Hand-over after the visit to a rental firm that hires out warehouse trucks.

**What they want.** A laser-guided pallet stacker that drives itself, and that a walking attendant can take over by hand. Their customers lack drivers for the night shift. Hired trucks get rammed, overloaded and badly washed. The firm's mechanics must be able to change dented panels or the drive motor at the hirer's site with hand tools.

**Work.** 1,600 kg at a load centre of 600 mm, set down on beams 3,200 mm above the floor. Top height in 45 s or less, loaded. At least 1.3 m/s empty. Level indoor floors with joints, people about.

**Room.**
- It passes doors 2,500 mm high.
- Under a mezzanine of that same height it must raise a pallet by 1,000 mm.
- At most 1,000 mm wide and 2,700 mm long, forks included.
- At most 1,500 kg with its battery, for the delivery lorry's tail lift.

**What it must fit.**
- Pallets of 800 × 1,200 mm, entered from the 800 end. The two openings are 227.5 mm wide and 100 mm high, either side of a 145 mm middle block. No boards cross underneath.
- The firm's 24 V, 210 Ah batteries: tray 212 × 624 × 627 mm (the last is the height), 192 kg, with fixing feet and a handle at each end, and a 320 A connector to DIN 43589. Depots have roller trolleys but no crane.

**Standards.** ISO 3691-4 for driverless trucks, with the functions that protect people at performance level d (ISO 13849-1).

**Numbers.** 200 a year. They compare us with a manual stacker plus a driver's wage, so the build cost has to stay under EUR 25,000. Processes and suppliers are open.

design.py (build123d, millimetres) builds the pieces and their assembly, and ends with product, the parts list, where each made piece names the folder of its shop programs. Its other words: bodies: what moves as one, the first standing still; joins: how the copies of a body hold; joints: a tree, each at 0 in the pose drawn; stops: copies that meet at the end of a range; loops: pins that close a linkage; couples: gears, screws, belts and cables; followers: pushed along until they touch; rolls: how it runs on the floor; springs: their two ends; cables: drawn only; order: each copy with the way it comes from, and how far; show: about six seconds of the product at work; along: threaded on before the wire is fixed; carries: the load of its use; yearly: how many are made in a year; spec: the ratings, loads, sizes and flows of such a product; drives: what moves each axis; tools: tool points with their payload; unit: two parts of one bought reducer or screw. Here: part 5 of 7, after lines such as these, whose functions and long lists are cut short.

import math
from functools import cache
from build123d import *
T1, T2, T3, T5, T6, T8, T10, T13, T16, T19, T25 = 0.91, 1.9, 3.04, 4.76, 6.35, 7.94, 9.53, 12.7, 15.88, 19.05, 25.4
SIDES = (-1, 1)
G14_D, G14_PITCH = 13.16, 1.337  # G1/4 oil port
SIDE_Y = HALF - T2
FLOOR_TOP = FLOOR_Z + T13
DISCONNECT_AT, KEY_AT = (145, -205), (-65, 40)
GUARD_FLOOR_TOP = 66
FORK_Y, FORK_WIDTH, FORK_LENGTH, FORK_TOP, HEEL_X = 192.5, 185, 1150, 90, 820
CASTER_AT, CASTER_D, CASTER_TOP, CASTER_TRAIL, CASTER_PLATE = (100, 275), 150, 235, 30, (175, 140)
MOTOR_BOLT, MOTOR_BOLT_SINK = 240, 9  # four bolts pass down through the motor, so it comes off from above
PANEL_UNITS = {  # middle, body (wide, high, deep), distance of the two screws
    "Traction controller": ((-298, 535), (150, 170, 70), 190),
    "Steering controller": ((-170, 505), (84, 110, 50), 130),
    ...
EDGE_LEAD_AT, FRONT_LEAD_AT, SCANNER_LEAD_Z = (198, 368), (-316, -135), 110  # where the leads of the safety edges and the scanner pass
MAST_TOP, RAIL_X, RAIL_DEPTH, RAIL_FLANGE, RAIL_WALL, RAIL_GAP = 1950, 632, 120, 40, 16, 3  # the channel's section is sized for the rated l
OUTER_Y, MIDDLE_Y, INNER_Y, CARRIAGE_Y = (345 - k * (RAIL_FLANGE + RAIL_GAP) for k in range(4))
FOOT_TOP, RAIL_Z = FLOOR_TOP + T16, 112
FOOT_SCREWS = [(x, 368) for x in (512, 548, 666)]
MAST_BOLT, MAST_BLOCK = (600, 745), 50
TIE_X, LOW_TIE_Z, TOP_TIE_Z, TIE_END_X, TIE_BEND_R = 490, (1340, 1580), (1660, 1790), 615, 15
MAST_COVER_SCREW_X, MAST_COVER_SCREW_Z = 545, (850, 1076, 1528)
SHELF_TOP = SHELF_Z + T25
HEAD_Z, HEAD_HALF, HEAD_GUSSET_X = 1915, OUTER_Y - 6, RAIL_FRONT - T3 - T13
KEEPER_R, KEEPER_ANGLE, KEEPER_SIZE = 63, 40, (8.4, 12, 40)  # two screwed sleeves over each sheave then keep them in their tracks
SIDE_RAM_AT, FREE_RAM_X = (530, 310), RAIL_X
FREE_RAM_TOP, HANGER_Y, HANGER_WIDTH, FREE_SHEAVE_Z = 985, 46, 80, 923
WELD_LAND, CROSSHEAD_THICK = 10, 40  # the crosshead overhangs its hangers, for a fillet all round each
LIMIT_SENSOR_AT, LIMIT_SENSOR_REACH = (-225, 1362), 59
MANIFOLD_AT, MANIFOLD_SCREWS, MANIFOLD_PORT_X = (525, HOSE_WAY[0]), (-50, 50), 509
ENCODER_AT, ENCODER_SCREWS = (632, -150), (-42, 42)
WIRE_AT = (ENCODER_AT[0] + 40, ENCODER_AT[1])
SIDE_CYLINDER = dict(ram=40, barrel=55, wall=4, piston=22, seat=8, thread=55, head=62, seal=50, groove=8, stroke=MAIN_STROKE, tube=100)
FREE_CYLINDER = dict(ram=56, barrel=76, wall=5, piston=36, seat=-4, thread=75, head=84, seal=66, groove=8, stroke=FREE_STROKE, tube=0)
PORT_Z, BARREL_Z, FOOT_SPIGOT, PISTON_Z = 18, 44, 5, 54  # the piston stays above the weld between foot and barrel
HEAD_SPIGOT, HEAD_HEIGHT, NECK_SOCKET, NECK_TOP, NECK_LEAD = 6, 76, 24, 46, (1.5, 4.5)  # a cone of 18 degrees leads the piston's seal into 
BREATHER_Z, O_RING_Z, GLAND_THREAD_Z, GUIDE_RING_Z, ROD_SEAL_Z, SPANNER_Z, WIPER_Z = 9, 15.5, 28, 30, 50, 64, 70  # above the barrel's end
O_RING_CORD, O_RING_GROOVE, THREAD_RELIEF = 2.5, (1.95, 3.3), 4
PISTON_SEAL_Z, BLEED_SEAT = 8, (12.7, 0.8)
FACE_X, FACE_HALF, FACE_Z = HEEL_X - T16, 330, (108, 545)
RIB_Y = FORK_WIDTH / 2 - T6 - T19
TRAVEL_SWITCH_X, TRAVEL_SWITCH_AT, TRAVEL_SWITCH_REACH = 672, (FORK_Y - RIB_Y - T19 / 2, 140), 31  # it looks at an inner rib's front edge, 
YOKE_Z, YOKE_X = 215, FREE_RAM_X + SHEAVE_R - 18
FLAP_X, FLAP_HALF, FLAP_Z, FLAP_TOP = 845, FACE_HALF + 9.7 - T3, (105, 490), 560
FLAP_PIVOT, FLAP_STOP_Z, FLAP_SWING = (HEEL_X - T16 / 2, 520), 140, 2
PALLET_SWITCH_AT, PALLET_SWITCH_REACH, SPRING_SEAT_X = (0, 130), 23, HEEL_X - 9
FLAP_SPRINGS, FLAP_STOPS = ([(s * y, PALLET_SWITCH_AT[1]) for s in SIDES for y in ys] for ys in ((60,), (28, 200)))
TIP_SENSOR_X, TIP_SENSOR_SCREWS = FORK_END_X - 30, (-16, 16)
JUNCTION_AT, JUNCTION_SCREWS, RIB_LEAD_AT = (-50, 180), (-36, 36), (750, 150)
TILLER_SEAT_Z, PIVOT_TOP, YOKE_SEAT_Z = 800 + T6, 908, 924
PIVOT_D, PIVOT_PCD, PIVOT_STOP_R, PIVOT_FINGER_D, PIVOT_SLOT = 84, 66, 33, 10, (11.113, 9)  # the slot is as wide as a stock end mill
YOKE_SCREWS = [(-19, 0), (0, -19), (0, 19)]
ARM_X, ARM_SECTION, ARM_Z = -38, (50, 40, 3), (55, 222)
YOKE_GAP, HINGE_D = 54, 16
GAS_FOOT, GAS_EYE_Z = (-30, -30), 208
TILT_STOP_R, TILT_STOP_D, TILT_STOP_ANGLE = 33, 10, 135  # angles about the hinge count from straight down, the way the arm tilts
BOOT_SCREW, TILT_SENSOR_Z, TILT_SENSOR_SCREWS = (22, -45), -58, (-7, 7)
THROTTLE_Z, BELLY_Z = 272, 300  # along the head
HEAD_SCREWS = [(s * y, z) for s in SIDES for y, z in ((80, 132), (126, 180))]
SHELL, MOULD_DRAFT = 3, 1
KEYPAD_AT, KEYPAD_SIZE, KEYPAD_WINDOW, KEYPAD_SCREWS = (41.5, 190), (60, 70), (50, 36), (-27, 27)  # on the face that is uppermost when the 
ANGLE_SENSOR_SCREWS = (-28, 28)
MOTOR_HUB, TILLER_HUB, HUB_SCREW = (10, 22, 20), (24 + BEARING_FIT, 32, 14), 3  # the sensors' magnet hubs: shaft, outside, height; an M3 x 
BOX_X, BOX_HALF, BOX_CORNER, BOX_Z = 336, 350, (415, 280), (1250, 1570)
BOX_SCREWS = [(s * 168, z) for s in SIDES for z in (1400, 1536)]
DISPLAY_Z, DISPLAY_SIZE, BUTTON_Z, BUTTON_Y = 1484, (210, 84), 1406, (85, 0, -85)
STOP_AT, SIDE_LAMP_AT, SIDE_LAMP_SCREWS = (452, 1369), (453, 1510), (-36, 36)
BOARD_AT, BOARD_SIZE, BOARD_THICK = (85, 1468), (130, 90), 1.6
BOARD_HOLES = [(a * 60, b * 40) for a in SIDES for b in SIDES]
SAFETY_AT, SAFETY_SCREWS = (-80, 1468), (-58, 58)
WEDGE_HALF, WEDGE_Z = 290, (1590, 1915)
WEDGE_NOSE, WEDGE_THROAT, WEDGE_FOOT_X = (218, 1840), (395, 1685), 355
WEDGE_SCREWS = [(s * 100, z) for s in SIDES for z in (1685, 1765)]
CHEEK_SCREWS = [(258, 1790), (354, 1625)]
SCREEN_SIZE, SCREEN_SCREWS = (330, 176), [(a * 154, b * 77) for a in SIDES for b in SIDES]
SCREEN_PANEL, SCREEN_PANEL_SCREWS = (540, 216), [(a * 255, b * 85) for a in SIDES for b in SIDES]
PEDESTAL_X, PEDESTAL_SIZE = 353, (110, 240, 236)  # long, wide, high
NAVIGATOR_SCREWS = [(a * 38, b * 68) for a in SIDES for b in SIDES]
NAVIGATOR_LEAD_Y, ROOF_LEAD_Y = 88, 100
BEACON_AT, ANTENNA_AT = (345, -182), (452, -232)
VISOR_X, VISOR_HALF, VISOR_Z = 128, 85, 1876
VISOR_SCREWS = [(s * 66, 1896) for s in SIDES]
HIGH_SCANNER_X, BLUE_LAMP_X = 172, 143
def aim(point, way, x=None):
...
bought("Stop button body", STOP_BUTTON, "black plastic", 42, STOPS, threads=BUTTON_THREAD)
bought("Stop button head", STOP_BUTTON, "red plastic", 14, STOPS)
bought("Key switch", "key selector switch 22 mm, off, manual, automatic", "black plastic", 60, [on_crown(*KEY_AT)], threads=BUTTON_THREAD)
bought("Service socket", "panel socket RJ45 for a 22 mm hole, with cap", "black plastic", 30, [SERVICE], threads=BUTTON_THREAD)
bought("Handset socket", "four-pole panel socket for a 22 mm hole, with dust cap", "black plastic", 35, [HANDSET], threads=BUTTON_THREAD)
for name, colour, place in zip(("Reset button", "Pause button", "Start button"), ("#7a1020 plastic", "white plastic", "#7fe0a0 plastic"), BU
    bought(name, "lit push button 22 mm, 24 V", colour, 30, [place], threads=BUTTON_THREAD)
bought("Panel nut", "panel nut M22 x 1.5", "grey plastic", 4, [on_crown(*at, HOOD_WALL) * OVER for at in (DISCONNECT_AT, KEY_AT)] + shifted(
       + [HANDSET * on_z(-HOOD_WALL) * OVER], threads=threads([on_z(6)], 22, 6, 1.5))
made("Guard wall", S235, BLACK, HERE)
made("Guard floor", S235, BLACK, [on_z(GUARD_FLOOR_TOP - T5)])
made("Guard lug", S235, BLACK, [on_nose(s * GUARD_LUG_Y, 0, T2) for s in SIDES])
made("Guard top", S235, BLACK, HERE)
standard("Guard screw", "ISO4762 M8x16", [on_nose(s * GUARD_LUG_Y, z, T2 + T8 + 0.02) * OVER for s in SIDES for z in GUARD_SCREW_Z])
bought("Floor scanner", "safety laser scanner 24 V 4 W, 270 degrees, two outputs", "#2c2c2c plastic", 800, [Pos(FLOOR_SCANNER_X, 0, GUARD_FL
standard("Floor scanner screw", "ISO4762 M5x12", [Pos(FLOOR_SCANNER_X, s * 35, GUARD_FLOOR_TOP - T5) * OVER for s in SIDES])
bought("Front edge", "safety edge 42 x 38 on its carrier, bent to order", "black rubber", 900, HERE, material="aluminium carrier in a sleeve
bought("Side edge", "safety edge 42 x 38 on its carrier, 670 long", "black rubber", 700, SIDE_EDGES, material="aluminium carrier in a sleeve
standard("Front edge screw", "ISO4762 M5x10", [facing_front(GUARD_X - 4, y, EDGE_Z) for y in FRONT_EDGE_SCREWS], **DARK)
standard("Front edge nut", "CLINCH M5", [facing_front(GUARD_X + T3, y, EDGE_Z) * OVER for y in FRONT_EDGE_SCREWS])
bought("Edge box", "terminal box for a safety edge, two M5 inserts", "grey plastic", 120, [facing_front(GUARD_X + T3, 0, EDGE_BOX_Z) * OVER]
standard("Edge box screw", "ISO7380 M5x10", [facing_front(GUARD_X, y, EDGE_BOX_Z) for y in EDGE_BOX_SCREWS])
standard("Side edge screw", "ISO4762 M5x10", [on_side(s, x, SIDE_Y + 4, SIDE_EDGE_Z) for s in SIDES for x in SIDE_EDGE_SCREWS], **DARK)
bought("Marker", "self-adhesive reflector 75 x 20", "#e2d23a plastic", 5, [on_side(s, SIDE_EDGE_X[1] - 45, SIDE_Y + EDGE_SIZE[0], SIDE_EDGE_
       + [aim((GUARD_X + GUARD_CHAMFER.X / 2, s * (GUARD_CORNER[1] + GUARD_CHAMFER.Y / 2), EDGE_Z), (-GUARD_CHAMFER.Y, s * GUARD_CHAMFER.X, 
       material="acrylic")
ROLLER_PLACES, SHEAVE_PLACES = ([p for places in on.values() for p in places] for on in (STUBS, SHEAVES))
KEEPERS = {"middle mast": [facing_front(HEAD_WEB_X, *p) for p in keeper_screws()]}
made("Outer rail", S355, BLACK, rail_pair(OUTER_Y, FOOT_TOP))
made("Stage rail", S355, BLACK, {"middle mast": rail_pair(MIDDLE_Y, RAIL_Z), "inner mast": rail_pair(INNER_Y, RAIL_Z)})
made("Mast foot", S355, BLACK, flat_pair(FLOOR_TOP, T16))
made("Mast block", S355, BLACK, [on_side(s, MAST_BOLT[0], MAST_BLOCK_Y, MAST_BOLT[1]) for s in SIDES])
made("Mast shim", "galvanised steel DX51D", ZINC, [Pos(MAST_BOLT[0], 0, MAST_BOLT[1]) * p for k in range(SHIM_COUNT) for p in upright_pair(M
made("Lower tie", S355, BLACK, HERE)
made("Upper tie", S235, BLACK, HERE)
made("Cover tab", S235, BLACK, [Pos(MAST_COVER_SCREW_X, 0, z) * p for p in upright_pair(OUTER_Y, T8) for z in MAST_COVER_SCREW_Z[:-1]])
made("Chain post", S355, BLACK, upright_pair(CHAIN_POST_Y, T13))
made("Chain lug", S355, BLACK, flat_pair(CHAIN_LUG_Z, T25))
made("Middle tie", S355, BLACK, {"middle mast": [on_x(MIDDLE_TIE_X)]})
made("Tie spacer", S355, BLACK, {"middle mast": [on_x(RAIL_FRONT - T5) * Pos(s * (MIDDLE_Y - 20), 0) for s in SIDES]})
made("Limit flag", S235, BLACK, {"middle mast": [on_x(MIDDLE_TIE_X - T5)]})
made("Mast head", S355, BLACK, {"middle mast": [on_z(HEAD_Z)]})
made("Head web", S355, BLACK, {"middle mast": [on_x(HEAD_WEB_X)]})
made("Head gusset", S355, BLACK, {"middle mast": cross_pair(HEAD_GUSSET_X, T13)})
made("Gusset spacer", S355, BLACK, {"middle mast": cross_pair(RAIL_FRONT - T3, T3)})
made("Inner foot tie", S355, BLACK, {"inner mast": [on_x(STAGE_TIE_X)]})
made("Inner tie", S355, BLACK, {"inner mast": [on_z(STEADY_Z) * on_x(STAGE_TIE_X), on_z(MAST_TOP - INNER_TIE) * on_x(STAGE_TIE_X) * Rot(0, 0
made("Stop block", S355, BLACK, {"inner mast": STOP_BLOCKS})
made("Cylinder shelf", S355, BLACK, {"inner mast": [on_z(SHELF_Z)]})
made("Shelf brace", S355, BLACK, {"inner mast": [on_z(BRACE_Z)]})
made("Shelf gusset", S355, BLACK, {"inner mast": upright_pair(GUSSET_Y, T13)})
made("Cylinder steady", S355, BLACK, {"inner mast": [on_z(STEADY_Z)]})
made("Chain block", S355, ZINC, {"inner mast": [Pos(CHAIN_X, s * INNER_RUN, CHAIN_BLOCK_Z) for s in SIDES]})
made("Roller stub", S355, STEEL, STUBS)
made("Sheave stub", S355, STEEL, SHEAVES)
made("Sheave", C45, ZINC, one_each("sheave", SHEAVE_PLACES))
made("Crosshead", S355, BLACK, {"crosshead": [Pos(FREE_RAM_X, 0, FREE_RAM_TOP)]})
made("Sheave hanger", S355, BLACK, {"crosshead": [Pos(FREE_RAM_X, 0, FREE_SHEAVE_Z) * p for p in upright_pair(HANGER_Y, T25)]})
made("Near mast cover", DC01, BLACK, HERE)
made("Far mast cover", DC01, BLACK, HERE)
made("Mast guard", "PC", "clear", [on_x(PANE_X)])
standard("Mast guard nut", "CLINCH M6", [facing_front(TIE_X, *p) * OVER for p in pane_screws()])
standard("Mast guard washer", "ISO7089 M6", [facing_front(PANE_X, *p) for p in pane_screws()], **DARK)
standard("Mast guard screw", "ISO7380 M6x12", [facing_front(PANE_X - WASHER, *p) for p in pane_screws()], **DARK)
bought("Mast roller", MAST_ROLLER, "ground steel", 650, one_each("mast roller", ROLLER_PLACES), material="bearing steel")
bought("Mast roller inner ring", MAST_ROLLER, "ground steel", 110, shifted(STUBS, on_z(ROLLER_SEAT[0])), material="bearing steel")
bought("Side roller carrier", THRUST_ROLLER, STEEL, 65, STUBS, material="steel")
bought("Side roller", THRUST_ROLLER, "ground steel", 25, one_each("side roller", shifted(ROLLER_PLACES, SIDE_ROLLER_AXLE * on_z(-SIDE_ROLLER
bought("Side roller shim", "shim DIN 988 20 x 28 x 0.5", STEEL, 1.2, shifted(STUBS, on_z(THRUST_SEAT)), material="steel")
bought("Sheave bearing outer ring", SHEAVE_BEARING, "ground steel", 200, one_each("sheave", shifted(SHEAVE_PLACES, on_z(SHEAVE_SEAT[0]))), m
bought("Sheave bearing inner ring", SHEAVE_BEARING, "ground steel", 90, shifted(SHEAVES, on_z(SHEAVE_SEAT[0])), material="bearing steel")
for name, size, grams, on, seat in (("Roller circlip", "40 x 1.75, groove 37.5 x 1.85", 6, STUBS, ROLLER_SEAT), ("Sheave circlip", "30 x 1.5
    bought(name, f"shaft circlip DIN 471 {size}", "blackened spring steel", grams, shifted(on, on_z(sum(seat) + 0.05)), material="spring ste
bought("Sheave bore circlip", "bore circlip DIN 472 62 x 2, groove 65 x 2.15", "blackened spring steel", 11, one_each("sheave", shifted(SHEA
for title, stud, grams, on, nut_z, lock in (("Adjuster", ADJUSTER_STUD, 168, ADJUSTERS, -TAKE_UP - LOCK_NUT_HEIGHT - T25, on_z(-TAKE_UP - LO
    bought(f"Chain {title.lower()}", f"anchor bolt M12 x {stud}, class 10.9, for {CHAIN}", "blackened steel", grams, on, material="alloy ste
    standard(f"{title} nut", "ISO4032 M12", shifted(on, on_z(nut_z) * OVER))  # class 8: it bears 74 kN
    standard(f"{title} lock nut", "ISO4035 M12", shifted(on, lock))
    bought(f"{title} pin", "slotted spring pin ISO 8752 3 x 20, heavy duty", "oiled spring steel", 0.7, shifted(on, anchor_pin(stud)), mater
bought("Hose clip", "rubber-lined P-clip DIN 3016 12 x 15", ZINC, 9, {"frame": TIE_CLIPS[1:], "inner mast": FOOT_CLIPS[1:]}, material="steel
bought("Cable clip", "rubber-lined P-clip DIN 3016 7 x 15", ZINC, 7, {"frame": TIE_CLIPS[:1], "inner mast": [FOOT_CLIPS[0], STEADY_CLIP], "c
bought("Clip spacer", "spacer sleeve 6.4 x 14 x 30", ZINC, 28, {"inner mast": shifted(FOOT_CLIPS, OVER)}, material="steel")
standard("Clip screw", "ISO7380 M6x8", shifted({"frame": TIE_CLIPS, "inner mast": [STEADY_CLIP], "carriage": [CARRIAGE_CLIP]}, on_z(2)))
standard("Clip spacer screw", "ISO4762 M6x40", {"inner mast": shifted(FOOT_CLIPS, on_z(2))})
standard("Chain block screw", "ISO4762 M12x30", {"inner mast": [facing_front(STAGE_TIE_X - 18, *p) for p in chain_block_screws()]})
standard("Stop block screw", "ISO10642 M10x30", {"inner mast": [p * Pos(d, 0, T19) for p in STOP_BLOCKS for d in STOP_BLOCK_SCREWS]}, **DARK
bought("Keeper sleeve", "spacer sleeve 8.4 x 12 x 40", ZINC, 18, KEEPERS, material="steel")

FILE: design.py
standard("Keeper screw", "ISO4762 M8x50", shifted(KEEPERS, on_z(KEEPER_SIZE[2])))
standard("Mast foot screw", "ISO4762 M12x30", [Pos(x, s * y, FOOT_TOP) for s in SIDES for x, y in FOOT_SCREWS])
standard("Mast bolt", "ISO4017 M16x35", [on_side(s, MAST_BOLT[0], SIDE_Y, MAST_BOLT[1]) for s in SIDES])
standard("Mast cover screw", "ISO7380 M6x10", [on_side(s, MAST_COVER_SCREW_X, OUTER_Y + T8 + T2, z) for s in SIDES for z in MAST_COVER_SCREW_Z])
bought("Lift limit switch", "inductive proximity switch M12, long, range 4 mm, 24 V", "nickel", 45, [facing_front(TIE_X - T2, *LIMIT_SENSOR_AT)], threads=threads(HERE, 12, LIMIT_SENSOR_REACH, 1, True))
bought("Travel switch", "safety-rated inductive switch M12, range 4 mm, two safe outputs, 24 V", "nickel", 45, [facing_front(TRAVEL_SWITCH_X, *TRAVEL_SWITCH_AT)], threads=threads(HERE, 12, TRAVEL_SWITCH_REACH, 1, True))
bought("Height encoder", "draw-wire encoder, 5 m, CAN, 24 V", "aluminium", 700, [Pos(*ENCODER_AT, FLOOR_TOP)])
bought("Wire eye", "draw-wire end fitting M6", STEEL, 7, {"carriage": [Pos(*WIRE_AT, YOKE_Z) * OVER]}, threads=threads(HERE, 6, 14, male=True))
bought("Manifold", "hydraulic distributor, 4 x G1/4, 250 bar", ZINC, 1800, [Pos(*MANIFOLD_AT, FLOOR_TOP)], material="steel")
standard("Manifold screw", "ISO4762 M6x16", [Pos(MANIFOLD_AT[0], MANIFOLD_AT[1] + d, FLOOR_TOP + 6) for d in MANIFOLD_SCREWS])
standard("Height encoder screw", "ISO4762 M6x16", [Pos(ENCODER_AT[0], ENCODER_AT[1] + d, FLOOR_TOP + 4) for d in ENCODER_SCREWS])

# Cylinders
SIDE_SEATS = [Pos(SIDE_RAM_AT[0], s * SIDE_RAM_AT[1], FOOT_TOP) * Rot(0, 0, -90 * s) for s in SIDES]
CENTRE_SEAT = Pos(FREE_RAM_X, 0, SHELF_TOP) * Rot(0, 0, 180)
for title, c, seats, fixed, moving, top in (("Side", SIDE_CYLINDER, SIDE_SEATS, "frame", "middle mast", HEAD_Z - FOOT_TOP), ("Centre", FREE_CYLINDER, [CENTRE_SEAT], "inner mast", "crosshead", FREE_RAM_TOP - SHELF_TOP)):
    heads = shifted(seats, on_z(barrel_top(c)))
    made(f"{title} foot", S355, BLACK, {fixed: seats}, threads=threads([cylinder_port(c)], G14_D, 14.5, G14_PITCH))
    made(f"{title} barrel", S355, BLACK, {fixed: seats})
    made(f"{title} neck", S355, BLACK, {fixed: heads}, threads=threads([on_z(NECK_TOP)], c["thread"], NECK_TOP - GLAND_THREAD_Z, 1.5))
    made(f"{title} gland", S355, BLACK, {fixed: heads}, threads=threads([on_z(NECK_TOP - THREAD_RELIEF)], c["thread"], NECK_TOP - THREAD_RELIEF - GLAND_THREAD_Z, 1.5, True))
    made(f"{title} piston", IRON, "cast iron", {moving: shifted(seats, on_z(PISTON_Z))})
    made(f"{title} ram", "hardened shaft steel", "chrome", {moving: shifted(seats, on_z(top) * OVER)})
    bought(f"{title} gland O-ring", f"O-ring {2 * land_r(c) - 4:g} x {O_RING_CORD}, nbr, 90 Shore", "black rubber", 1, {fixed: shifted(heads, on_z(O_RING_Z + O_RING_GROOVE[1] / 2))}, material="rubber NBR")
    bought(f"{title} guide ring", f"split guide ring {c['ram']} x 1.5 x 9.7", "#7a5230 plastic", 4, {fixed: shifted(heads, on_z(GUIDE_RING_Z + 0.15))}, material="PTFE", flexible=True)
    bought(f"{title} wiper", f"rod wiper {c['ram']} x {c['ram'] + 8} x 7, metal cased", "blue", 8, {fixed: shifted(heads, on_z(WIPER_Z))}, material="rubber")
    bought(f"{title} burst valve", "hose burst valve G1/4 with captive seal and hose end", ZINC, 70, {fixed: shifted(seats, cylinder_port(c))}, material="steel", threads=threads(HERE, G14_D, 12, G14_PITCH, True))
BLEEDS = shifted(SIDE_SEATS, on_z(barrel_top(SIDE_CYLINDER)) * BLEED)
made("Stop tube", S355, STEEL, {"middle mast": shifted(SIDE_SEATS, on_z(PISTON_Z + SIDE_CYLINDER["piston"]))})
standard("Side piston screw", "ISO10642 M12x50", {"middle mast": shifted(SIDE_SEATS, on_z(PISTON_Z) * OVER)})
standard("Side ram screw", "ISO10642 M12x45", {"middle mast": shifted(SIDE_SEATS, on_z(HEAD_Z + T25 - FOOT_TOP))})
standard("Centre piston stud", "ROD M12x35", {"crosshead": [CENTRE_SEAT * on_z(ram_z(FREE_CYLINDER) + 20)]})
standard("Centre ram screw", "ISO10642 M12x60", {"crosshead": [Pos(FREE_RAM_X, 0, FREE_RAM_TOP + CROSSHEAD_THICK)]})
made("Barrel lug", S355, BLACK, flat_pair(barrel_screws()[0].position.Z - T16 / 2, T16))
standard("Barrel screw", "ISO10642 M8x16", barrel_screws())
standard("Bleed screw", "ISO4762 M6x8", shifted(BLEEDS, on_z(1)))
bought("Bleed seal", "bonded sealing washer for M6, 400 bar", ZINC, 0.4, BLEEDS, material="steel")
bought("Side rod seal", "polyurethane U-cup 40 x 50 x 7, for a rod, 400 bar", "blue", 5, shifted(SIDE_SEATS, on_z(barrel_top(SIDE_CYLINDER) + ROD_SEAL_Z + SIDE_CYLINDER["groove"]) * OVER), material="rubber")

bought("Centre piston seal", "polyurethane U-cup piston seal 56 x 66 x 7, 400 bar", "blue", 6, {"crosshead": [CENTRE_SEAT * on_z(PISTON_Z + PISTON_SEAL_Z + FREE_CYLINDER["groove"]) * OVER]}, material="rubber")

# Carriage
FORKS = [Pos(0, s * FORK_Y, 0) for s in SIDES]
made("Carriage cheek", S355, BLACK, {"carriage": upright_pair(CARRIAGE_Y - T16, T16)})
made("Carriage face", S355, BLACK, {"carriage": [on_x(FACE_X)]})
made("Chain yoke", S355, BLACK, {"carriage": [on_z(YOKE_Z)]})
made("Fork rib", S355, BLACK, {"carriage": upright_pair(FORK_Y + RIB_Y, T19)})
for name, place in zip(("Near lead rib", "Far lead rib"), upright_pair(FORK_Y - RIB_Y - T19, T19)):
    made(name, S355, BLACK, {"carriage": [place]})
made("Fork", S355, BLACK, {"carriage": FORKS})
made("Fork nose", S235, BLACK, {"carriage": FORKS})
made("Pallet flap", S235, BLACK, {"flap": HERE})
made("Flap spring", "spring steel", ZINC, {"carriage": [aim((SPRING_SEAT_X, y, z), (1, 0, 0)) for y, z in FLAP_SPRINGS]})
standard("Spring peg", "STUD M6x12", {"flap": [facing_front(FLAP_X, *p) for p in FLAP_SPRINGS]}, **DARK)
standard("Flap stop screw", "ISO4762 M8x12", {"carriage": [aim((HEEL_X, y, z), (1, 0, 0)) for y, z in FLAP_STOPS]})  # a pallet's push lands on these heads, not on the switch
bought("Flap screw", "shoulder screw ISO 7379 10 x 10, M8", ZINC, 20, {"carriage": [on_side(s, FLAP_PIVOT[0], FACE_HALF, z) for z in (FLAP_PIVOT[1], FLAP_STOP_Z) for s in SIDES]}, material="steel", threads=threads(HERE, 8, 13, male=True))
bought("Pallet switch", "inductive proximity switch M12, range 4 mm, 24 V", "nickel", 30, {"carriage": [facing_front(FACE_X, *PALLET_SWITCH_AT)]}, threads=threads(HERE, 12, PALLET_SWITCH_REACH, 1, True))
bought("Tip sensor", "photoelectric fork tip sensor 24 V", "black plastic", 60, {"carriage": [f * Pos(TIP_SENSOR_X, 0, FORK_TOP - T6) * OVER for f in FORKS]}, threads=threads(spots([(0, y) for y in TIP_SENSOR_SCREWS], 0, OVER), 4, 9))
standard("Tip sensor screw", "ISO10642 M4x12", {"carriage": [f * Pos(TIP_SENSOR_X, y, FORK_TOP) for f in FORKS for y in TIP_SENSOR_SCREWS]}, **DARK)
bought("Junction box", "sensor distribution box, 4 x M12", "black plastic", 140, {"carriage": [facing_front(FACE_X, *JUNCTION_AT) * Rot(0, 0, 90)]})
standard("Junction screw", "ISO4762 M5x12", {"carriage": [facing_front(FACE_X - 4, JUNCTION_AT[0] + d, JUNCTION_AT[1]) for d in JUNCTION_SCREWS]})

# Tiller
HEAD, GAS = HINGE * HEAD_ON_ARM, "gas spring with eyes 8/18, stroke 80, length 245, 300 N"
THROTTLE, BELLY_SWITCH = "tiller speed regulator 24 V, self-centring, with three microswitches", "plunger switch 24 V with spring return"
ANGLE_SENSOR, KEYPAD = "magnetic hollow-shaft angle sensor, bore 24, 2 channels, 24 V", "tiller keypad 24 V: two hold-to-run lift and lower rockers and a horn key"
PIVOT_BEARINGS = [DRIVE * on_z(z) for z in (TILLER_SEAT_Z + 4, PIVOT_TOP - 12)]
KEYPAD_SEAT = HEAD * along_pull(1, 0, KEYPAD_AT[1]) * on_z(KEYPAD_AT[0])
ALONG_Y = aim((0, 0, 0), (0, 1, 0), (1, 0, 0))


def cross_pin(x, z, length):
    return HINGE * Pos(x, -length / 2, z) * ALONG_Y


made("Pivot housing", C45, ZINC, [DRIVE])
made("Pivot shaft", C45, ZINC, {"tiller pivot": [DRIVE]})
made("Yoke base", S235, BLACK, {"tiller pivot": [DRIVE * on_z(YOKE_SEAT_Z)]})
made("Yoke cheek", S235, BLACK, {"tiller pivot": [HINGE * p for p in upright_pair(YOKE_GAP / 2, T8)]})
made("Gas spring lug", S235, BLACK, {"tiller pivot": [HINGE * p for p in upright_pair(5.5, T6)]})
made("Hinge pin", C45, STEEL, {"tiller pivot": [HINGE * ALONG_Y]})
made("Tiller boot", "ABS", "#26272b plastic", {"tiller pivot": [HINGE]})
made("Arm cheek", S355, BLACK, {"tiller": [HINGE * p for p in upright_pair(ARM_SECTION[1] / 2, T6)]})
made("Tiller arm", S235, BLACK, {"tiller": [HINGE * Pos(ARM_X, 0, 0)]})
made("Arm pad", S235, BLACK, {"tiller": [HINGE * head_clamp(s, -ARM_SECTION[2] - T6) for s in SIDES]})
made("Head front", "PA6-GF30", "#26272b plastic", {"tiller": [HEAD]})
made("Head back", "PA6-GF30", "#26272b plastic", {"tiller": [HEAD]})
made("Butterfly", "ABS", "#8d929c plastic", {"throttle": [HEAD * on_side(s, 0, 42, THROTTLE_Z) for s in SIDES]})
made("Belly button", "ABS", "#c8372f plastic", {"belly button": [HEAD * on_z(BELLY_Z)]})
made("Belly pin", "stainless steel 303", STEEL, {"tiller": [HEAD * on_z(BELLY_Z) * belly_pin(s) for s in SIDES]})
made("Belly spring", "spring steel", ZINC, {"tiller": [HEAD * on_z(BELLY_SPRING_Z)]})
standard("Pivot bearing outer ring", "BEARING 6005", PIVOT_BEARINGS)
standard("Pivot bearing inner ring", "BEARING 6005", {"tiller pivot": PIVOT_BEARINGS})
bought("Pivot circlip", "shaft circlip DIN 471 25 x 1.2, groove 23.9 x 1.3", "blackened spring steel", 1.9, {"tiller pivot": [DRIVE * on_z(TILLER_SEAT_Z + 2.75)]}, material="spring steel", flexible=True)
bought("Angle sensor", ANGLE_SENSOR, "black plastic", 70, [DRIVE * on_z(TILLER_SEAT_Z - T6) * OVER])
TILLER_HUB_AT = DRIVE * on_z(TILLER_SEAT_Z - T6 - 1) * OVER
bought("Angle sensor hub", ANGLE_SENSOR, "aluminium", 14, {"tiller pivot": [TILLER_HUB_AT]}, material="aluminium with a magnet ring", threads=threads([hub_screw(TILLER_HUB)], HUB_SCREW, HUB_SCREW))
standard("Hub set screw", f"ISO4026 M{HUB_SCREW}x{HUB_SCREW}", {"rotor": [MOTOR_HUB_AT * hub_screw(MOTOR_HUB)], "tiller pivot": [TILLER_HUB_AT * hub_screw(TILLER_HUB)]})
bought("Hinge bush", "wrapped bush 16 x 18 x 6", "bronze", 2.5, {"tiller": [HINGE * on_side(s, 0, ARM_SECTION[1] / 2, 0) for s in SIDES]}, material="steel, bronze and PTFE")
bought("Gas spring tube", GAS, "black paint", 98, {"gas tube": [GAS_TUBE]}, material="steel")
bought("Gas spring rod", GAS, "chrome", 68, {"gas rod": [GAS_ROD]}, material="steel")
bought("Tilt switch", "flat inductive switch 24 V, sensing face on its upper edge, range 4 mm, normally open", "black plastic", 15, {"tiller pivot": [HINGE * on_side(1, 0, YOKE_GAP / 2, TILT_SENSOR_Z) * OVER]},
       threads=threads([Pos(x, 0) * OVER for x in TILT_SENSOR_SCREWS], 4, 9))
bought("Throttle", THROTTLE, "black plastic", 120, {"tiller": [HEAD * on_z(THROTTLE_Z)]})
bought("Throttle shaft", THROTTLE, ZINC, 45, {"throttle": [HEAD * on_z(THROTTLE_Z) * ALONG_Y]})
bought("Belly switch", BELLY_SWITCH, "black plastic", 6, {"tiller": [HEAD * on_z(BELLY_Z)]})
bought("Belly plunger", BELLY_SWITCH, ZINC, 2, {"belly plunger": [HEAD * on_z(BELLY_Z)]})
bought("Keypad", KEYPAD, "black plastic", 45, {"tiller": [KEYPAD_SEAT]})
bought("Keypad keys", KEYPAD, "#8d929c plastic", 8, {"tiller": [KEYPAD_SEAT]})
standard("Pivot screw", "ISO4762 M8x16", shifted(spots(ring_of(PIVOT_PCD, 4, 45), TILLER_SEAT_Z - T6, DRIVE), OVER))
standard("Angle sensor screw", "ISO4762 M4x8", [DRIVE * Pos(0, y, TILLER_SEAT_Z - T6 - 4) * OVER for y in ANGLE_SENSOR_SCREWS])
bought("Swing finger", "hardened dowel ISO 8734, 10 m6 x 24", "ground steel", 15, {"tiller pivot": [DRIVE * Pos(PIVOT_STOP_R, 0, YOKE_SEAT_Z - 24)]}, material="bearing steel")
standard("Yoke screw", "ISO10642 M6x20", {"tiller pivot": spots(YOKE_SCREWS, YOKE_SEAT_Z + T10, DRIVE)})
standard("Tilt stop", f"ISO2338 {TILT_STOP_D}x65", {"tiller pivot": [cross_pin(*about_hinge(TILT_STOP_R, TILT_STOP_ANGLE), 65)]})
standard("Gas foot pin", "ISO2338 8x24", {"tiller pivot": [cross_pin(*GAS_FOOT, 24)]})
standard("Gas eye pin", "ISO2338 8x40", {"tiller": [cross_pin(ARM_X, GAS_EYE_Z, 40)]})
standard("Tilt switch screw", "ISO10642 M4x16", {"tiller pivot": [HINGE * on_side(1, x, YOKE_GAP / 2 + T8, TILT_SENSOR_Z) for x in TILT_SENSOR_SCREWS]})
standard("Boot screw", "ISO7380 M5x10", {"tiller pivot": [HINGE * p for p in boot_screws()]}, **DARK)
standard("Head clamp screw", "ISO7380 M6x12", {"tiller": [HINGE * head_clamp(s) for s in SIDES]}, **DARK)
standard("Head screw", "TAPPING 4.2x16", {"tiller": [HEAD * aim((SHELL, y, z), (1, 0, 0)) for y, z in HEAD_SCREWS]}, **DARK)
standard("Keypad screw", "TAPPING 4.2x16", {"tiller": spots([(0, d) for d in KEYPAD_SCREWS], 3, KEYPAD_SEAT)}, **DARK)

# Control box and mast head
TRAY_FACE, ROOF_TOP = TIE_X - T2, WEDGE_Z[1]
BOARD = facing_front(TIE_X - 10, *BOARD_AT)
DISPLAY, NAVIGATOR = facing_front(BOX_X, 0, DISPLAY_Z), Pos(PEDESTAL_X, 0, ROOF_TOP + PEDESTAL_SIZE[2])
SIDE_LAMPS = [on_side(s, SIDE_LAMP_AT[0], BOX_HALF, SIDE_LAMP_AT[1]) for s in SIDES]
STATUS, COMPUTER = "status display 24 V, CAN", "industrial panel computer with touch screen and radio, 24 V 45 W"
LIDAR, BEACON = "navigation laser scanner 24 V 10 W, 360 degrees, with inertial sensor", "signal beacon 24 V 3 W, green LEDs, stud M12"
made("Box wall", DC01, BLACK, HERE)
made("Box tray", DC01, BLACK, HERE)
made("Fascia", DC01, RED, HERE)
made("Fascia top", DC01, RED, [on_z(BOX_Z[1] - T2)])
made("IO board", "FR4", "green", [BOARD])
made("Wedge cheek", S235, BLACK, upright_pair(WEDGE_HALF - T3, T3))
made("Wedge face", DC01, BLACK, HERE)
made("Screen panel", DC01, BLACK, [WEDGE_SLOPE])
made("Wedge roof", S235, BLACK, [on_z(ROOF_TOP - T5)])
made("Wedge back", S235, BLACK, [on_x(TIE_X - T8)])
bought("Plate grommet", "rubber grommet for a 16 hole in 5 mm plate", "black rubber", 2,
       [Pos(*FRONT_LEAD_AT, GUARD_FLOOR_TOP - T5), Pos(PEDESTAL_X, ROOF_LEAD_Y, ROOF_TOP - T5), NAVIGATOR * Pos(0, NAVIGATOR_LEAD_Y, -T5)], material="rubber")
bought("Visor grommet", "rubber grommet for a 16 hole in 2 mm sheet", "black rubber", 1, [facing_front(WEDGE_NOSE[0] + T2, 0, VISOR_Z - 12)], material="rubber")
made("Pedestal", S235, BLACK, [Pos(PEDESTAL_X, 0, ROOF_TOP) * Rot(0, 0, a) for a in (0, 180)])
made("Visor", S235, BLACK, HERE)
bought("Safety controller", "two-channel safety controller 24 V with relay outputs", "#d9b310 plastic", 450, [facing_front(TRAY_FACE, *SAFETY_AT)])
bought("Display", STATUS, "#3d4a66 plastic", 260, [DISPLAY])
bought("Display glass", STATUS, "#a8d86a plastic", 20, [DISPLAY])
bought("Computer", COMPUTER, "#1b1c20 plastic", 2400, [SCREEN])
bought("Computer glass", COMPUTER, "#11141c plastic", 150, [SCREEN])
bought("Side lamp", "LED turn lamp 24 V 2 W, amber", "#c8561a plastic", 60, SIDE_LAMPS)
bought("Navigator base", LIDAR, "#33403f plastic", 650, [NAVIGATOR])
bought("Navigator head", LIDAR, "#2a1416 plastic", 150, [NAVIGATOR])
bought("Beacon base", BEACON, "black plastic", 70, [Pos(*BEACON_AT, ROOF_TOP)], threads=threads(HERE, 12, 12, male=True))
bought("Beacon lens", BEACON, "#39e07a plastic", 90, [Pos(*BEACON_AT, ROOF_TOP)])
bought("Antenna", "WLAN antenna, stud M12", "black plastic", 60, [Pos(*ANTENNA_AT, ROOF_TOP)], threads=threads(HERE, 12, 12, male=True))
bought("High scanner", "obstacle laser scanner 24 V 4 W", "#23262e plastic", 250, [Pos(HIGH_SCANNER_X, 0, VISOR_Z + T3)], threads=threads(spots([(10, s * 22) for s in SIDES], 0, OVER), 4, 8))
bought("Blue lamp", "warning bar 24 V 5 W, blue LEDs, two M4 inserts", "#2f7bff plastic", 90, [Pos(BLUE_LAMP_X, 0, VISOR_Z) * OVER], threads=threads(spots([(0, s * 62) for s in SIDES], 0, OVER), 4, 9))
standard("Board standoff", "STANDOFF M3x10", spots(BOARD_HOLES, -10, BOARD))
standard("Board screw", "ISO4762 M3x6", spots(BOARD_HOLES, BOARD_THICK, BOARD))
standard("Box screw", "ISO4762 M6x10", [facing_front(TRAY_FACE, *p) for p in BOX_SCREWS])
standard("Safety screw", "ISO4762 M5x12", [facing_front(TRAY_FACE - 4, *p) for p in safety_screws()])
standard("Display screw", "ISO7380 M4x12", spots(DISPLAY_SCREWS, 8, DISPLAY), **DARK)
standard("Computer screw", "ISO7380 M4x10", spots(SCREEN_SCREWS, 5, SCREEN), **DARK)
standard("Side lamp screw", "ISO7380 M4x12", [p * Pos(0, d, 5) for p in SIDE_LAMPS for d in SIDE_LAMP_SCREWS])
standard("Display nut", "CLINCH M4", shifted(spots(DISPLAY_SCREWS, -T2, DISPLAY), OVER))
standard("Computer nut", "CLINCH M4", shifted(spots(SCREEN_SCREWS, -T2, SCREEN), OVER))
standard("Screen panel screw", "ISO7380 M5x10", spots(SCREEN_PANEL_SCREWS, 0, SCREEN))
standard("Screen panel nut", "CLINCH M5", shifted(spots(SCREEN_PANEL_SCREWS, -T2, WEDGE_SLOPE), OVER))
standard("Side lamp nut", "CLINCH M4", [p * Pos(0, d, -2 * T2) * OVER for p in SIDE_LAMPS for d in SIDE_LAMP_SCREWS])
standard("Visor nut", "CLINCH M4", [facing_front(WEDGE_NOSE[0] + T2, *p) * OVER for p in VISOR_SCREWS])
standard("Roof nut", "ISO4035 M12", shifted(spots([BEACON_AT, ANTENNA_AT], ROOF_TOP - T5), OVER))
standard("Wedge screw", "ISO4762 M8x16", [aim((TIE_X + T8, y, z), (1, 0, 0)) for y, z in WEDGE_SCREWS])
CHEEK_POINTS = [on_side(s, x, WEDGE_HALF, z) for s in SIDES for x, z in CHEEK_SCREWS]  # fixing points for a sign or a shade
standard("Cheek nut", "CLINCH M5", shifted(CHEEK_POINTS, on_z(-T3) * OVER))
standard("Cheek screw", "ISO7380 M5x6", CHEEK_POINTS)
standard("Navigator screw", "ISO4762 M5x12", spots(NAVIGATOR_SCREWS, 6, NAVIGATOR))
standard("Visor screw", "ISO7380 M4x8", [facing_front(WEDGE_NOSE[0] - T3, *p) for p in VISOR_SCREWS], **DARK)
standard("High scanner screw", "ISO7380 M4x8", [Pos(HIGH_SCANNER_X + 10, s * 22, VISOR_Z) * OVER for s in SIDES], **DARK)
standard("Blue lamp screw", "ISO7380 M4x8", [Pos(BLUE_LAMP_X, s * 62, VISOR_Z + T3) for s in SIDES], **DARK)


# Bodies, joins and the order of assembly

UP, DOWN, FRONT, REAR, NEAR, FAR = (0, 0, 1), (0, 0, -1), (-1, 0, 0), (1, 0, 0), (0, -1, 0), (0, 1, 0)

def copies(name, *numbers):
    return [f"{name}-{k}" for k in numbers or range(1, len(PLACES[name]) + 1)]


def place_of(copy):
    name, number = copy.rsplit("-", 1)
    return PLACES[name][int(number) - 1][1]


def axis_of(place, way=1):
    return [round(way * c, 6) + 0 for c in Plane(place).z_dir]


def bodies():
    found = {"frame": []}
    for name, places in PLACES.items():
        for copy, (body, _) in zip(copies(name), places):
            found.setdefault(body, []).append(copy)
    return found


def joined(how, name, *others):
    """Each copy of the piece to its share of the copies of each other piece."""
    joins = []
    for other in others:
        these, those = (copies(n) if n in PLACES else [n] for n in (name, other)) if isinstance(other, str) else (copies(name) if name in PLACES else [name], other)
        count = max(len(these), len(those))
        joins += [[these[k * len(these) // count], those[k * len(those) // count], how] for k in range(count)]
    return joins


def welded(name, *others):
    return joined("weld", name, *others)  # MAG fillet welds, in a jig


def pressed(name, *others):
    return joined("press", name, *others)


LEAD_RIBS = ["Near lead rib-1", "Far lead rib-1"]
JOINS = [
    *welded("Floor plate", "Leg", "Front bulkhead", "Rear bulkhead", "Side plate", "Switch post"), *welded("Leg cheek", "Leg", "Leg nose"),
    *welded("Middle bearer", "Floor plate", "Leg"), *welded("Side bearer", "Floor plate", "Leg"),
    *welded("Front bulkhead", "Side plate", "Drive ledge", "Caster shelf", "Tiller bracket", "Hood tab"), *welded("Tiller bracket", "Hood insert"), *welded("Side plate", "Rear bulkhead", "Skirt", "Drive ledge", "Caster shelf"),
    *welded("Guard wall", "Guard floor", "Guard top"), *welded("Guard lug", "Guard floor", "Guard top"),
    *welded("Outer rail", "Mast foot", "Mast block", "Lower tie", "Upper tie", "Cover tab"), *welded("Chain post", "Lower tie", "Upper tie", "Chain lug"), *welded("Upper tie", "Chain lug"),
    *welded("Tie spacer", copies("Stage rail", 1, 2)), *welded("Middle tie", "Tie spacer", "Limit flag"), *welded("Mast head", copies("Stage rail", 1, 2), "Head web"), *welded("Head web", copies("Sheave stub", 1, 2)),
    *welded("Head gusset", "Head web", "Mast head", "Gusset spacer"), *welded("Gusset spacer", copies("Stage rail", 1, 2)),
    *[join for tie in ("Inner foot tie-1", "Inner tie-1", "Inner tie-2", "Cylinder shelf-1", "Shelf brace-1") for join in welded(tie, copies("Stage rail", 3, 4))],
    *welded("Inner foot tie", "Cylinder shelf", "Shelf brace"), *welded("Shelf gusset", "Inner foot tie", "Cylinder shelf", "Shelf brace"),
    *welded("Inner tie-1", "Cylinder steady"), *welded("Stage rail", copies("Roller stub", *range(1, 9))),
    *welded("Sheave hanger", "Crosshead", copies("Sheave stub", 3, 4)),
    *welded("Side barrel", "Side foot", "Side neck"), *welded("Centre barrel", "Centre foot", "Centre neck"), *welded("Side neck", "Barrel lug"),
    *welded("Carriage face", "Carriage cheek", "Chain yoke", "Fork rib", LEAD_RIBS), *welded("Fork", "Fork rib", LEAD_RIBS, "Fork nose"), *welded("Carriage cheek", "Chain yoke", copies("Roller stub", *range(9, 13))),
    *welded("Yoke base", "Yoke cheek", "Gas spring lug"), *welded("Tiller arm", "Arm cheek", "Arm pad"), *welded("Box wall", "Box tray"), *welded("Fascia", "Fascia top"),
    *welded("Wedge face", "Wedge cheek", "Wedge back", "Wedge roof"), *welded("Wedge roof", "Wedge cheek", "Wedge back", "Pedestal"), *welded("Pedestal-1", "Pedestal-2"),
    *pressed("Roller axle", "Axle pin"),
    *pressed("Wheel hub", "Drive tyre"), *pressed("Gear case", "Wheel bearing cup", "Shaft seal"), *pressed("Gear cover", "Cover bearing cup"), *pressed("Cartridge", "Pinion bearing cup"),
    *pressed("Wheel shaft", "Wheel bearing cone", "Cover bearing cone"), *pressed("Bevel pinion", "Pinion bearing cone"),
    *pressed("Gear lid", "Steering finger"), *pressed("Gear case", "Lid dowel"), *pressed("Drive plate", "Steering stop", "Bridge dowel"),
    *pressed("Roller stub", "Mast roller inner ring", "Side roller carrier"), *pressed("Sheave stub", "Sheave bearing inner ring"), *pressed("Sheave", "Sheave bearing outer ring"),
    *pressed("Side gland", "Side wiper"), *pressed("Centre gland", "Centre wiper"),
    *pressed("Chain adjuster", "Adjuster pin"), *pressed("Chain anchor", "Anchor pin"),
    *pressed("Side gland", "Side rod seal"), *pressed("Centre piston", "Centre piston seal"),  # the U-cups are sprung into closed grooves
    *pressed("Pivot housing", "Pivot bearing outer ring"), *pressed("Pivot shaft", "Pivot bearing inner ring", "Swing finger"),
    *pressed("Yoke cheek-1", "Hinge pin"), *pressed("Yoke cheek", "Tilt stop"), *pressed("Gas spring lug", "Gas foot pin"), *pressed("Tiller arm", "Gas eye pin"), *pressed("Arm cheek", "Hinge bush"),
    *[[f"Stop tube-{k}", f"Side piston-{k}", "rests"] for k in (1, 2)],
    *pressed("Throttle shaft", "Butterfly"), *pressed("Head front", "Belly pin-1"), *pressed("Head back", "Belly pin-2"),
    # Self-clinching parts: the sheet flows into their knurl and groove, which are not drawn
    *pressed("Box tray", "Board standoff"), *pressed("Pallet flap", "Spring peg"),
    *pressed("Battery lid", "Plug nut"), *pressed("Guard wall", "Front edge nut"), *pressed("Box wall", "Side lamp nut"), *pressed("Fascia", "Display nut"), *pressed("Wedge face", "Screen panel nut", "Visor nut"),
    *pressed("Screen panel", "Computer nut"), *pressed("Wedge cheek", "Cheek nut"), *pressed("Near mast cover", copies("Mast guard nut", 1, 2)), *pressed("Far mast cover", copies("Mast guard nut", 3, 4)),
    *joined("glue", "Nameplate", "Side plate-1"), *joined("glue", "Computer", "Computer glass"),
    *joined("glue", "Side edge", copies("Marker", 1, 2)), *joined("glue", "Front edge", copies("Marker", 3, 4)),
]


def names_of(what):
    return [c for w in ([what] if isinstance(what, str) else what) for c in (copies(w) if w in PLACES else [w])]


def first(*what):
    return [{"put": names_of(what)}]


def put(what, way, travel):
    return [{"put": names_of(what), "from": list(way), "travel": travel}]


def led(what, *moves):
    """Its straight moves, from its place outward."""
    return [{"put": names_of(what), "path": [list(m) for m in moves]}]


def fit(what, travel, way=1):
    """Each copy comes in along its own axis; those that share a direction go in one step."""
    ways = {}
    for copy in names_of(what):
        ways.setdefault(tuple(axis_of(place_of(copy), way)), []).append(copy)
    return [step for axis, group in ways.items() for step in put(group, axis, travel)]


def screws(*names):
    return [step for name in names for step in fit(name, float(PIECES[name]["bought"].split("x")[-1]) + 6)]


def from_sides(name, travel, *numbers):
    return [step for copy, way in zip(copies(name, *numbers), (NEAR, FAR)) for step in put(copy, way, travel)]


def group(name, *steps):
    return [{"group": name, "steps": [s for part in steps for s in part]}]


def rocker_steps(k):
    a, b = 2 * k - 1, 2 * k
    rollers = [step for n in (a, b) for step in put([f"Load roller-{n}", f"Load roller core-{n}"], FAR, 90)]
    return [*group(f"rocker {k}", first(f"Rocker plate-{a}"), put(copies("Roller axle", a, b), FAR, 20), rollers, put(f"Rocker plate-{b}", FAR, 20), put(copies("Axle pin", *range(4 * k - 3, 4 * k + 1)), DOWN, 45)),
            *put(f"@rocker {k}", UP, 90)]


def cylinder_steps(title, k, c, fittings, piston, seal):
    """The barrel is welded first; ram and gland go in from the top."""
    one = lambda part: f"{title} {part}-{k}"
    top = (place_of(one("ram")).position - place_of(one("gland")).position).Z + HEAD_SPIGOT + 10
    return [*group(f"{title} ram {k}", first(one("ram")), piston),
            *group(f"{title} gland {k}", first(one("gland")), put(one("gland O-ring"), DOWN, 30), put(one("guide ring"), UP, 50), seal, put(one("wiper"), UP, 15)),
            *group(f"{title} cylinder {k}", first(one("barrel")), put(one("foot"), DOWN, 20), put(one("neck"), UP, 30), fittings,
                   put(f"@{title} ram {k}", UP, c["stroke"] + 100), put(f"@{title} gland {k}", UP, top), fit(f"Bleed seal-{k}", 10) + fit(f"Bleed screw-{k}", 15) if c is SIDE_CYLINDER else [])]


def side_cylinder_steps(k):
    return cylinder_steps("Side", k, SIDE_CYLINDER, put(f"Barrel lug-{k}", REAR, 20), put(f"Stop tube-{k}", DOWN, 110) + put(f"Side piston-{k}", DOWN, 20) + put(f"Side piston screw-{k}", DOWN, 56),
                          put(f"Side rod seal-{k}", UP, 35))


def roller_steps(numbers):
    """The rollers of one stage, on their stubs."""
    along = lambda k: axis_of(ROLLER_PLACES[k - 1])
    return ([step for k in numbers for step in put([f"Mast roller-{k}", f"Mast roller inner ring-{k}"], along(k), 35)] + fit(copies("Roller circlip", *numbers), 12)
            + fit(copies("Side roller shim", *numbers), 25) + [step for k in numbers for step in put([f"Side roller carrier-{k}", f"Side roller-{k}"], along(k), 30)])


def adjuster_steps(*numbers):
    return [step for k in numbers for step in [*group(f"adjuster {k}", first(f"Chain adjuster-{k}"), put(f"Adjuster lock nut-{k}", DOWN, 60)), *put(f"@adjuster {k}", UP, 55),
                                               *put(f"Adjuster nut-{k}", DOWN, 30), *fit(f"Adjuster pin-{k}", 25)]]


def anchor_steps(above, below, *numbers):
    return put(copies("Chain anchor", *numbers), UP, above) + put(copies("Anchor nut", *numbers), DOWN, below) + put(copies("Anchor lock nut", *numbers), DOWN, below) + fit(copies("Anchor pin", *numbers), 20)


def stop_steps(*numbers):
    return fit(copies("Stop block", *numbers), 30) + fit(copies("Stop block screw", *(2 * k - n for k in numbers for n in (1, 0))), 36)


def sheave_group(k):
    inward = axis_of(SHEAVE_PLACES[k - 1], -1)
    return group(f"sheave {k}", first(f"Sheave-{k}"), put([f"Sheave bearing outer ring-{k}", f"Sheave bearing inner ring-{k}"], inward, 35), put(f"Sheave bore circlip-{k}", inward, 12))


def sheave_steps(numbers):
    return [step for k in numbers for step in put(f"@sheave {k}", axis_of(SHEAVE_PLACES[k - 1]), 45)] + fit(copies("Sheave circlip", *numbers), 20)


def out_front(what, up):
    """It is let down from under the tiller's bracket."""
    return led(what, (0, 0, up), (-320, 0, 0))


def button_steps(parts, place, nut):
    return put(parts, axis_of(place), 55) + fit(f"Panel nut-{nut}", 50)


HEAD_BACKWARD, HEAD_UPWARD = list(Plane(HEAD).x_dir), axis_of(HEAD)
ORDER = [
    # Chassis
    *first("Floor plate"), *put("Leg", DOWN, 20), *put(["Middle bearer", "Side bearer"], DOWN, 60), *put("Leg cheek", REAR, 20), *put("Leg nose", REAR, 60), *put(["Front bulkhead", "Rear bulkhead", "Switch post"], UP, 20), *from_sides("Side plate", 20),
    *put(["Caster shelf", "Drive ledge", "Tiller bracket", "Hood tab"], FRONT, 200), *put("Hood insert", UP, 90), *put("Skirt", FRONT, 260),
    *group("drive plate", first("Drive plate"), put("Steering stop", UP, 45), put("Bridge dowel", UP, 25)),
    *put("Drive plate shim", UP, 20), *out_front("@drive plate", 30), *screws("Drive plate screw"),
    *put(copies("Way grommet", 1, 2, 3), REAR, 20), *put(copies("Way grommet", 4, 5), REAR, 20),
    *rocker_steps(1), *rocker_steps(2), *from_sides("Rocker pin", 135), *screws("Rocker set screw"),
    *[step for shim in copies("Caster shim")[::-1] for step in put(shim, DOWN, CASTER_TOP)],
    *[step for k in (1, 2) for step in put([f"Caster {part}-{k}" for part in ("plate", "fork", "arm", "spring", "wheel")], DOWN, CASTER_TOP)], *screws("Caster screw"),
    *group("guard", first("Guard floor"), put("Guard wall", FRONT, 120), fit("Front edge nut", 8), put("Guard lug", UP, 20), put("Guard top", UP, 50), put("Plate grommet-1", DOWN, 15), put("Edge box", REAR, 240), screws("Edge box screw"),
           put("Floor scanner", REAR, 220), screws("Floor scanner screw"), put("Front edge", FRONT, 120), fit("Front edge screw", 50), fit(copies("Marker", 3, 4), 10)),
    *put("@guard", FRONT, 80), *screws("Guard screw"),
    # Under the hood
    *put("Pump spacer", FRONT, 380), *put("Power unit", FRONT, 380), *screws("Pump screw"), *fit("Pressure transducer", 300), *fit("Pump fuse", 380), *fit("Pump fuse screw", 380),
    *fit("Horn", 380), *fit("Distributor", 380), *fit("Distributor screw", 380), *fit(["Main contactor-2", "Safety relay"], 380), *fit("Cutout screw", 380),
    *group("panel", first("Controller panel"), put([f"{name}-1" for name in PANEL_UNITS], FRONT, 20), screws("Unit screw")), *put("@panel", FRONT, 380), *fit("Panel screw", 380),
    # Drive unit
    *group("cartridge", first("Cartridge"), fit("Pinion bearing cup", 20)),
    *group("bevel pinion", first("Bevel pinion"), put("Pinion shim", UP, 115), put("Pinion bearing cone-1", UP, 115), put("@cartridge", UP, 115), put("Pinion bearing cone-2", UP, 60), fit("Spur key", 12)),
    *group("gear cover", first("Gear cover"), put("Cover shim", NEAR, 25), fit("Cover bearing cup", 25), put("Cover O-ring", NEAR, 35)),
    *group("drive wheel", first("Wheel hub"), put("Drive tyre", NEAR, 80)),
    *group("motor", first("Traction motor", "Motor rotor"), put("Motor pinion", DOWN, 35), put("Pinion circlip", DOWN, 10)),
    *group("drive unit", first("Gear case"), put("Wheel bearing cup", FAR, 125), put("Shaft seal", NEAR, 20), put("Wheel shaft", NEAR, 130), put("Wheel bearing cone", FAR, 125), put("Crown shim", FAR, 105),
           led("Crown key", (12, 0, 0), (0, 95, 0)), put("Bevel crown", FAR, 105), put("Cover bearing cone", FAR, 40), put("Shaft washer", FAR, 25), screws("Shaft screw"),
           put("@bevel pinion", UP, 145), fit("Cartridge screw", 65), put("Spur wheel", UP, 45), put("Spur nut", UP, 20), put("@gear cover", FAR, 40), screws("Gear cover screw"), fit("Oil plug seal", 10), fit("Oil plug", 18),
           put("Lid dowel", UP, 20), put("Gear lid", UP, 20), screws("Lid screw"), put("Steering finger", UP, 20), put("@drive wheel", NEAR, 70), screws("Wheel screw")),
    *put(["Slewing outer ring", "Slewing inner ring"], DOWN, 320), *screws("Slewing screw"), *put("@drive unit", DOWN, 340), *out_front("Ring gear", 40), *out_front("Ring gear screw", 105),
    *out_front("@motor", 150), *out_front("Motor screw", MOTOR_BOLT + 12), *out_front(["Brake body", "Brake disc"], 80), *out_front("Brake screw", 90), *out_front("Encoder hub", 30), *fit("Hub set screw-1", 10), *out_front("Motor encoder", 30), *out_front("Encoder screw", 40),
    *group("steering gear", first("Steering motor", "Steering output"), put("Steering bridge", DOWN, 55), screws("Gearmotor screw"), put("Steering pinion", DOWN, 45), fit("Pinion set screw", 14)),
    *led("@steering gear", (0, 0, 32), (0, -60, 0), (-300, 0, 0)), *out_front("Bridge screw", 330), *led("Centre switch", (0, 0, 35), (-200, 0, 0)),
    # Tiller pivot and covers
    *group("pivot", first("Pivot housing"), put(["Pivot bearing outer ring-1", "Pivot bearing inner ring-1"], DOWN, 25), put(["Pivot bearing outer ring-2", "Pivot bearing inner ring-2"], UP, 20)),
    *group("pivot shaft", first("Pivot shaft"), put("Swing finger", UP, 50)),  # the flange lies on a hollow anvil, and the finger is pressed in flush
    *put("@pivot", UP, 100), *screws("Pivot screw"), *put("@pivot shaft", UP, 140), *put("Pivot circlip", DOWN, 40), *put("Angle sensor hub", DOWN, 30), *fit("Hub set screw-2", 10), *put("Angle sensor", DOWN, 30), *screws("Angle sensor screw"),
    *put("Front cover", FRONT, 340), *screws("Front cover screw"),
    *group("hood", first("Hood"), button_steps(["Stop button body-1", "Stop button head-1"], STOPS[0], 1), button_steps("Key switch", on_crown(*KEY_AT), 2), button_steps("Handset socket", HANDSET, 9)),
    # Tiller
    *group("yoke", first("Yoke base"), put(["Yoke cheek", "Gas spring lug"], UP, 20), put(["Gas spring tube", "Gas spring rod"], UP, 30), put("Gas foot pin", NEAR, 12),
           led("Tilt switch", (0, -1, 0), (70, 0, 0)), screws("Tilt switch screw")),
    *put("@yoke", UP, 20), *screws("Yoke screw"),
    *group("arm", first("Tiller arm"), from_sides("Arm cheek", 20), put("Arm pad", UP, 45), fit("Hinge bush", 15)), *put("@arm", UP, 270), *put(["Hinge pin", "Tilt stop"], NEAR, 80), *put("Gas eye pin", NEAR, 50),
    *put("Tiller boot", REAR, 120), *screws("Boot screw"), *put("Head front", FRONT, 60), *fit("Head clamp screw-1", 30),
    *group("throttle", first("Throttle", "Throttle shaft"), fit("Butterfly", 25)), *put("@throttle", HEAD_BACKWARD, 70), *put(["Belly switch", "Belly plunger"], HEAD_BACKWARD, 50),
    *put("Head back", HEAD_BACKWARD, 50), *fit("Head clamp screw-2", 30), *fit("Head screw", 55),
    *put("Belly spring", HEAD_UPWARD, 30), *put("Belly button", HEAD_UPWARD, 50), *put("Belly pin", NEAR, 80),
    *fit(["Keypad", "Keypad keys"], 30), *screws("Keypad screw"),
    # Carriage and mast
    *[step for k in range(1, 5) for step in sheave_group(k)], *side_cylinder_steps(1), *side_cylinder_steps(2),
    *group("centre piston", first("Centre piston"), put("Centre piston seal", DOWN, 25)),
    *cylinder_steps("Centre", 1, FREE_CYLINDER, [], put("Centre piston stud", DOWN, 25) + put("@centre piston", DOWN, 25), []),
    *group("flap", first("Pallet flap"), put("Spring peg", REAR, 15)),
    *group("carriage", first("Carriage face"), put(["Fork rib", *LEAD_RIBS], DOWN, 520), put("Fork", REAR, 1270), put("Fork nose", REAR, 120), put("Chain yoke", FRONT, 120), from_sides("Carriage cheek", 20),
           fit(copies("Roller stub", *range(9, 13)), 20), roller_steps(range(9, 13)), fit("Pallet switch", 30), fit("Junction box", 20), screws("Junction screw"), put("Tip sensor", DOWN, 60), screws("Tip sensor screw"),
           fit("Wire eye", 20), anchor_steps(500, 200, 3, 4), fit("Cable clip-4", 80), fit("Clip screw-4", 80), screws("Flap stop screw"), put("Flap spring", REAR, 20), put("@flap", REAR, 70), fit("Flap screw", 30)),
    *group("crosshead", first("Crosshead"), put("Sheave hanger", DOWN, 20), fit(copies("Sheave stub", 3, 4), 20), sheave_steps((3, 4))),
    *group("inner mast", first("Cylinder shelf"), from_sides("Stage rail", 20, 3, 4), put(["Inner foot tie", "Inner tie"], FRONT, 20), put("Shelf gusset", REAR, 120), put("Shelf brace", FRONT, 130),
           put("Cylinder steady", UP, 20), fit(copies("Roller stub", *range(5, 9)), 20), roller_steps(range(5, 9)), adjuster_steps(3, 4), fit("Cable clip-3", 120), fit("Clip screw-3", 120),
           put("@carriage", UP, MAST_TOP), stop_steps(3, 4), put("@Centre cylinder 1", UP, 560), put("@crosshead", UP, 120), screws("Centre ram screw")),
    *group("middle mast", first("Middle tie"), put("Limit flag", FRONT, 20), put("Tie spacer", REAR, 20), put(copies("Stage rail", 1, 2), REAR, 20), put("Mast head", FRONT, 30), put("Gusset spacer", FRONT, 80), put("Head gusset", FRONT, 80), put("Head web", FRONT, 60),
           fit(copies("Roller stub", *range(1, 5)) + copies("Sheave stub", 1, 2), 20), roller_steps(range(1, 5)), sheave_steps((1, 2)), put("@inner mast", UP, MAST_TOP), stop_steps(1, 2), fit("Centre burst valve", 60),
           put("Chain block", FRONT, 20), screws("Chain block screw"), anchor_steps(60, 35, 1, 2), put("Clip spacer", FRONT, 20), put(["Hose clip-2", "Cable clip-2"], FRONT, 20), screws("Clip spacer screw")),
    *group("mast", first("Lower tie"), put("Outer rail", REAR, 60), put("Upper tie", FRONT, 60), put("Mast foot", DOWN, 20), from_sides("Mast block", 20), from_sides("Cover tab", 20, 1, 3), from_sides("Cover tab", 20, 2, 4),
           put("Chain post", REAR, 200), put("Chain lug", REAR, 200), put(["@Side cylinder 1", "@Side cylinder 2"], UP, MAST_TOP), screws("Barrel screw"), fit("Side burst valve", 20),
           put(["Hose clip-1", "Cable clip-1"], REAR, 200), fit(copies("Clip screw", 1, 2), 200), adjuster_steps(1, 2), put("@middle mast", UP, MAST_TOP), screws("Side ram screw"), fit("Keeper sleeve", 50), screws("Keeper screw")),
    *put(["Manifold", "Height encoder"], UP, 20), *screws("Manifold screw", "Height encoder screw"), *fit("Travel switch", 40), *put("@mast", UP, 900), *screws("Mast foot screw"),
    *[step for shim in copies("Mast shim") for step in put(shim, UP, 60)], *screws("Mast bolt"),
    *group("near cover", first("Near mast cover"), fit(copies("Mast guard nut", 1, 2), 8)), *group("far cover", first("Far mast cover"), fit(copies("Mast guard nut", 3, 4), 8)),
    *[step for name, s in zip(("@near cover", "@far cover"), SIDES) for step in led(name, (0, s * 20, 0), (0, 0, 70), (0, s * 120, 0))], *screws("Mast cover screw"),
    *put("Mast guard", FRONT, 20), *fit("Mast guard washer", 10), *screws("Mast guard screw"),
    # Battery, control box and mast head
    *group("lid", first("Battery lid"), fit("Plug nut", 8), put(["Sheet grommet-1", "Edge trim"], UP, 15), put(["Battery plug", "Battery socket"], UP, 20), screws("Plug screw")),
    *put("Slide strip", NEAR, 800), *screws("Strip screw"), *put("Battery", NEAR, 800), *screws("Battery screw"), *led("@lid", (0, 0, 95), (-12, 0, 0), (0, 0, 40), (0, -820, 0)), *screws("Battery lid screw"),
    *from_sides("Battery door", 20), *screws("Door screw"), *fit("Side edge", 20), *fit("Side edge screw", 50), *fit(copies("Marker", 1, 2), 10), *put("Nameplate", NEAR, 10),
    *group("box", first("Box tray"), put("Box wall", FRONT, 100), fit("Side lamp nut", 8), put("Board standoff", FRONT, 15), put("IO board", FRONT, 160), screws("Board screw"), put("Sheet grommet-2", DOWN, 15),
           *[button_steps([f"Stop button body-{k}", f"Stop button head-{k}"], STOPS[k - 1], k + 1) for k in (2, 3)], button_steps("Service socket", SERVICE, 8)),
    *put("@box", FRONT, 30), *screws("Box screw"), *put("Safety controller", FRONT, 170), *screws("Safety screw"), *led("Lift limit switch", (-70, 0, 0), (0, 0, 230)),
    *group("fascia", first("Fascia"), fit("Display nut", 8), put("Fascia top", UP, 15), put(["Display", "Display glass"], FRONT, 40), screws("Display screw"),
           *[button_steps(f"{name} button", BUTTONS[k], k + 5) for k, name in enumerate(("Reset", "Pause", "Start"))]),
    *put("@fascia", FRONT, 170), *fit("Side lamp", 15), *screws("Side lamp screw"), *put("Sheet grommet-3", UP, 15),
    *group("screen", first("Screen panel"), fit("Computer nut", 8), put(["Computer", "Computer glass"], axis_of(SCREEN), 55), screws("Computer screw")),
    *[step for k in (1, 2) for step in group(f"wedge cheek {k}", first(f"Wedge cheek-{k}"), fit(copies("Cheek nut", 2 * k - 1, 2 * k), 8))],
    *group("mast head", first("Wedge face"), fit(["Screen panel nut", "Visor nut"], 8), put("Wedge back", REAR, 20), put("Wedge roof", UP, 20), put("@wedge cheek 1", NEAR, 20), put("@wedge cheek 2", FAR, 20),
           put("Pedestal-1", UP, 20), put("Pedestal-2", UP, 20), screws("Cheek screw"),
           put(copies("Plate grommet", 2, 3), UP, 15), put("Visor grommet", FRONT, 15), put("Sheet grommet-4", DOWN, 15), put(["Beacon base", "Beacon lens"], UP, 20), put("Antenna", UP, 20),
           led("Roof nut", (0, 0, -30), (0, 205, 0), [260 * c for c in axis_of(SCREEN)]),
           put("@screen", axis_of(SCREEN), 55), screws("Screen panel screw"), put("Visor", FRONT, 20), screws("Visor screw"), put("Blue lamp", DOWN, 20), screws("Blue lamp screw"),
           put("High scanner", UP, 50), screws("High scanner screw"), put(["Navigator base", "Navigator head"], UP, 20), screws("Navigator screw")),
    *put("@mast head", FRONT, 30), *screws("Wedge screw"),
    *put("@hood", FRONT, 400), *fit("Hood washer", 10), *screws("Hump screw", "Deck screw"),
]


# Joints


def hinge(name, on, place, moves=None, **more):
    return {"name": name, "type": "hinge", "on": on, "moves": moves or name, "at": list(place.position), "axis": axis_of(place), **more}


def slide(name, on, moves, at, stroke):
    return {"name": name, "type": "slide", "on": on, "moves": moves, "at": at, "axis": list(UP), "range": [0, stroke]}
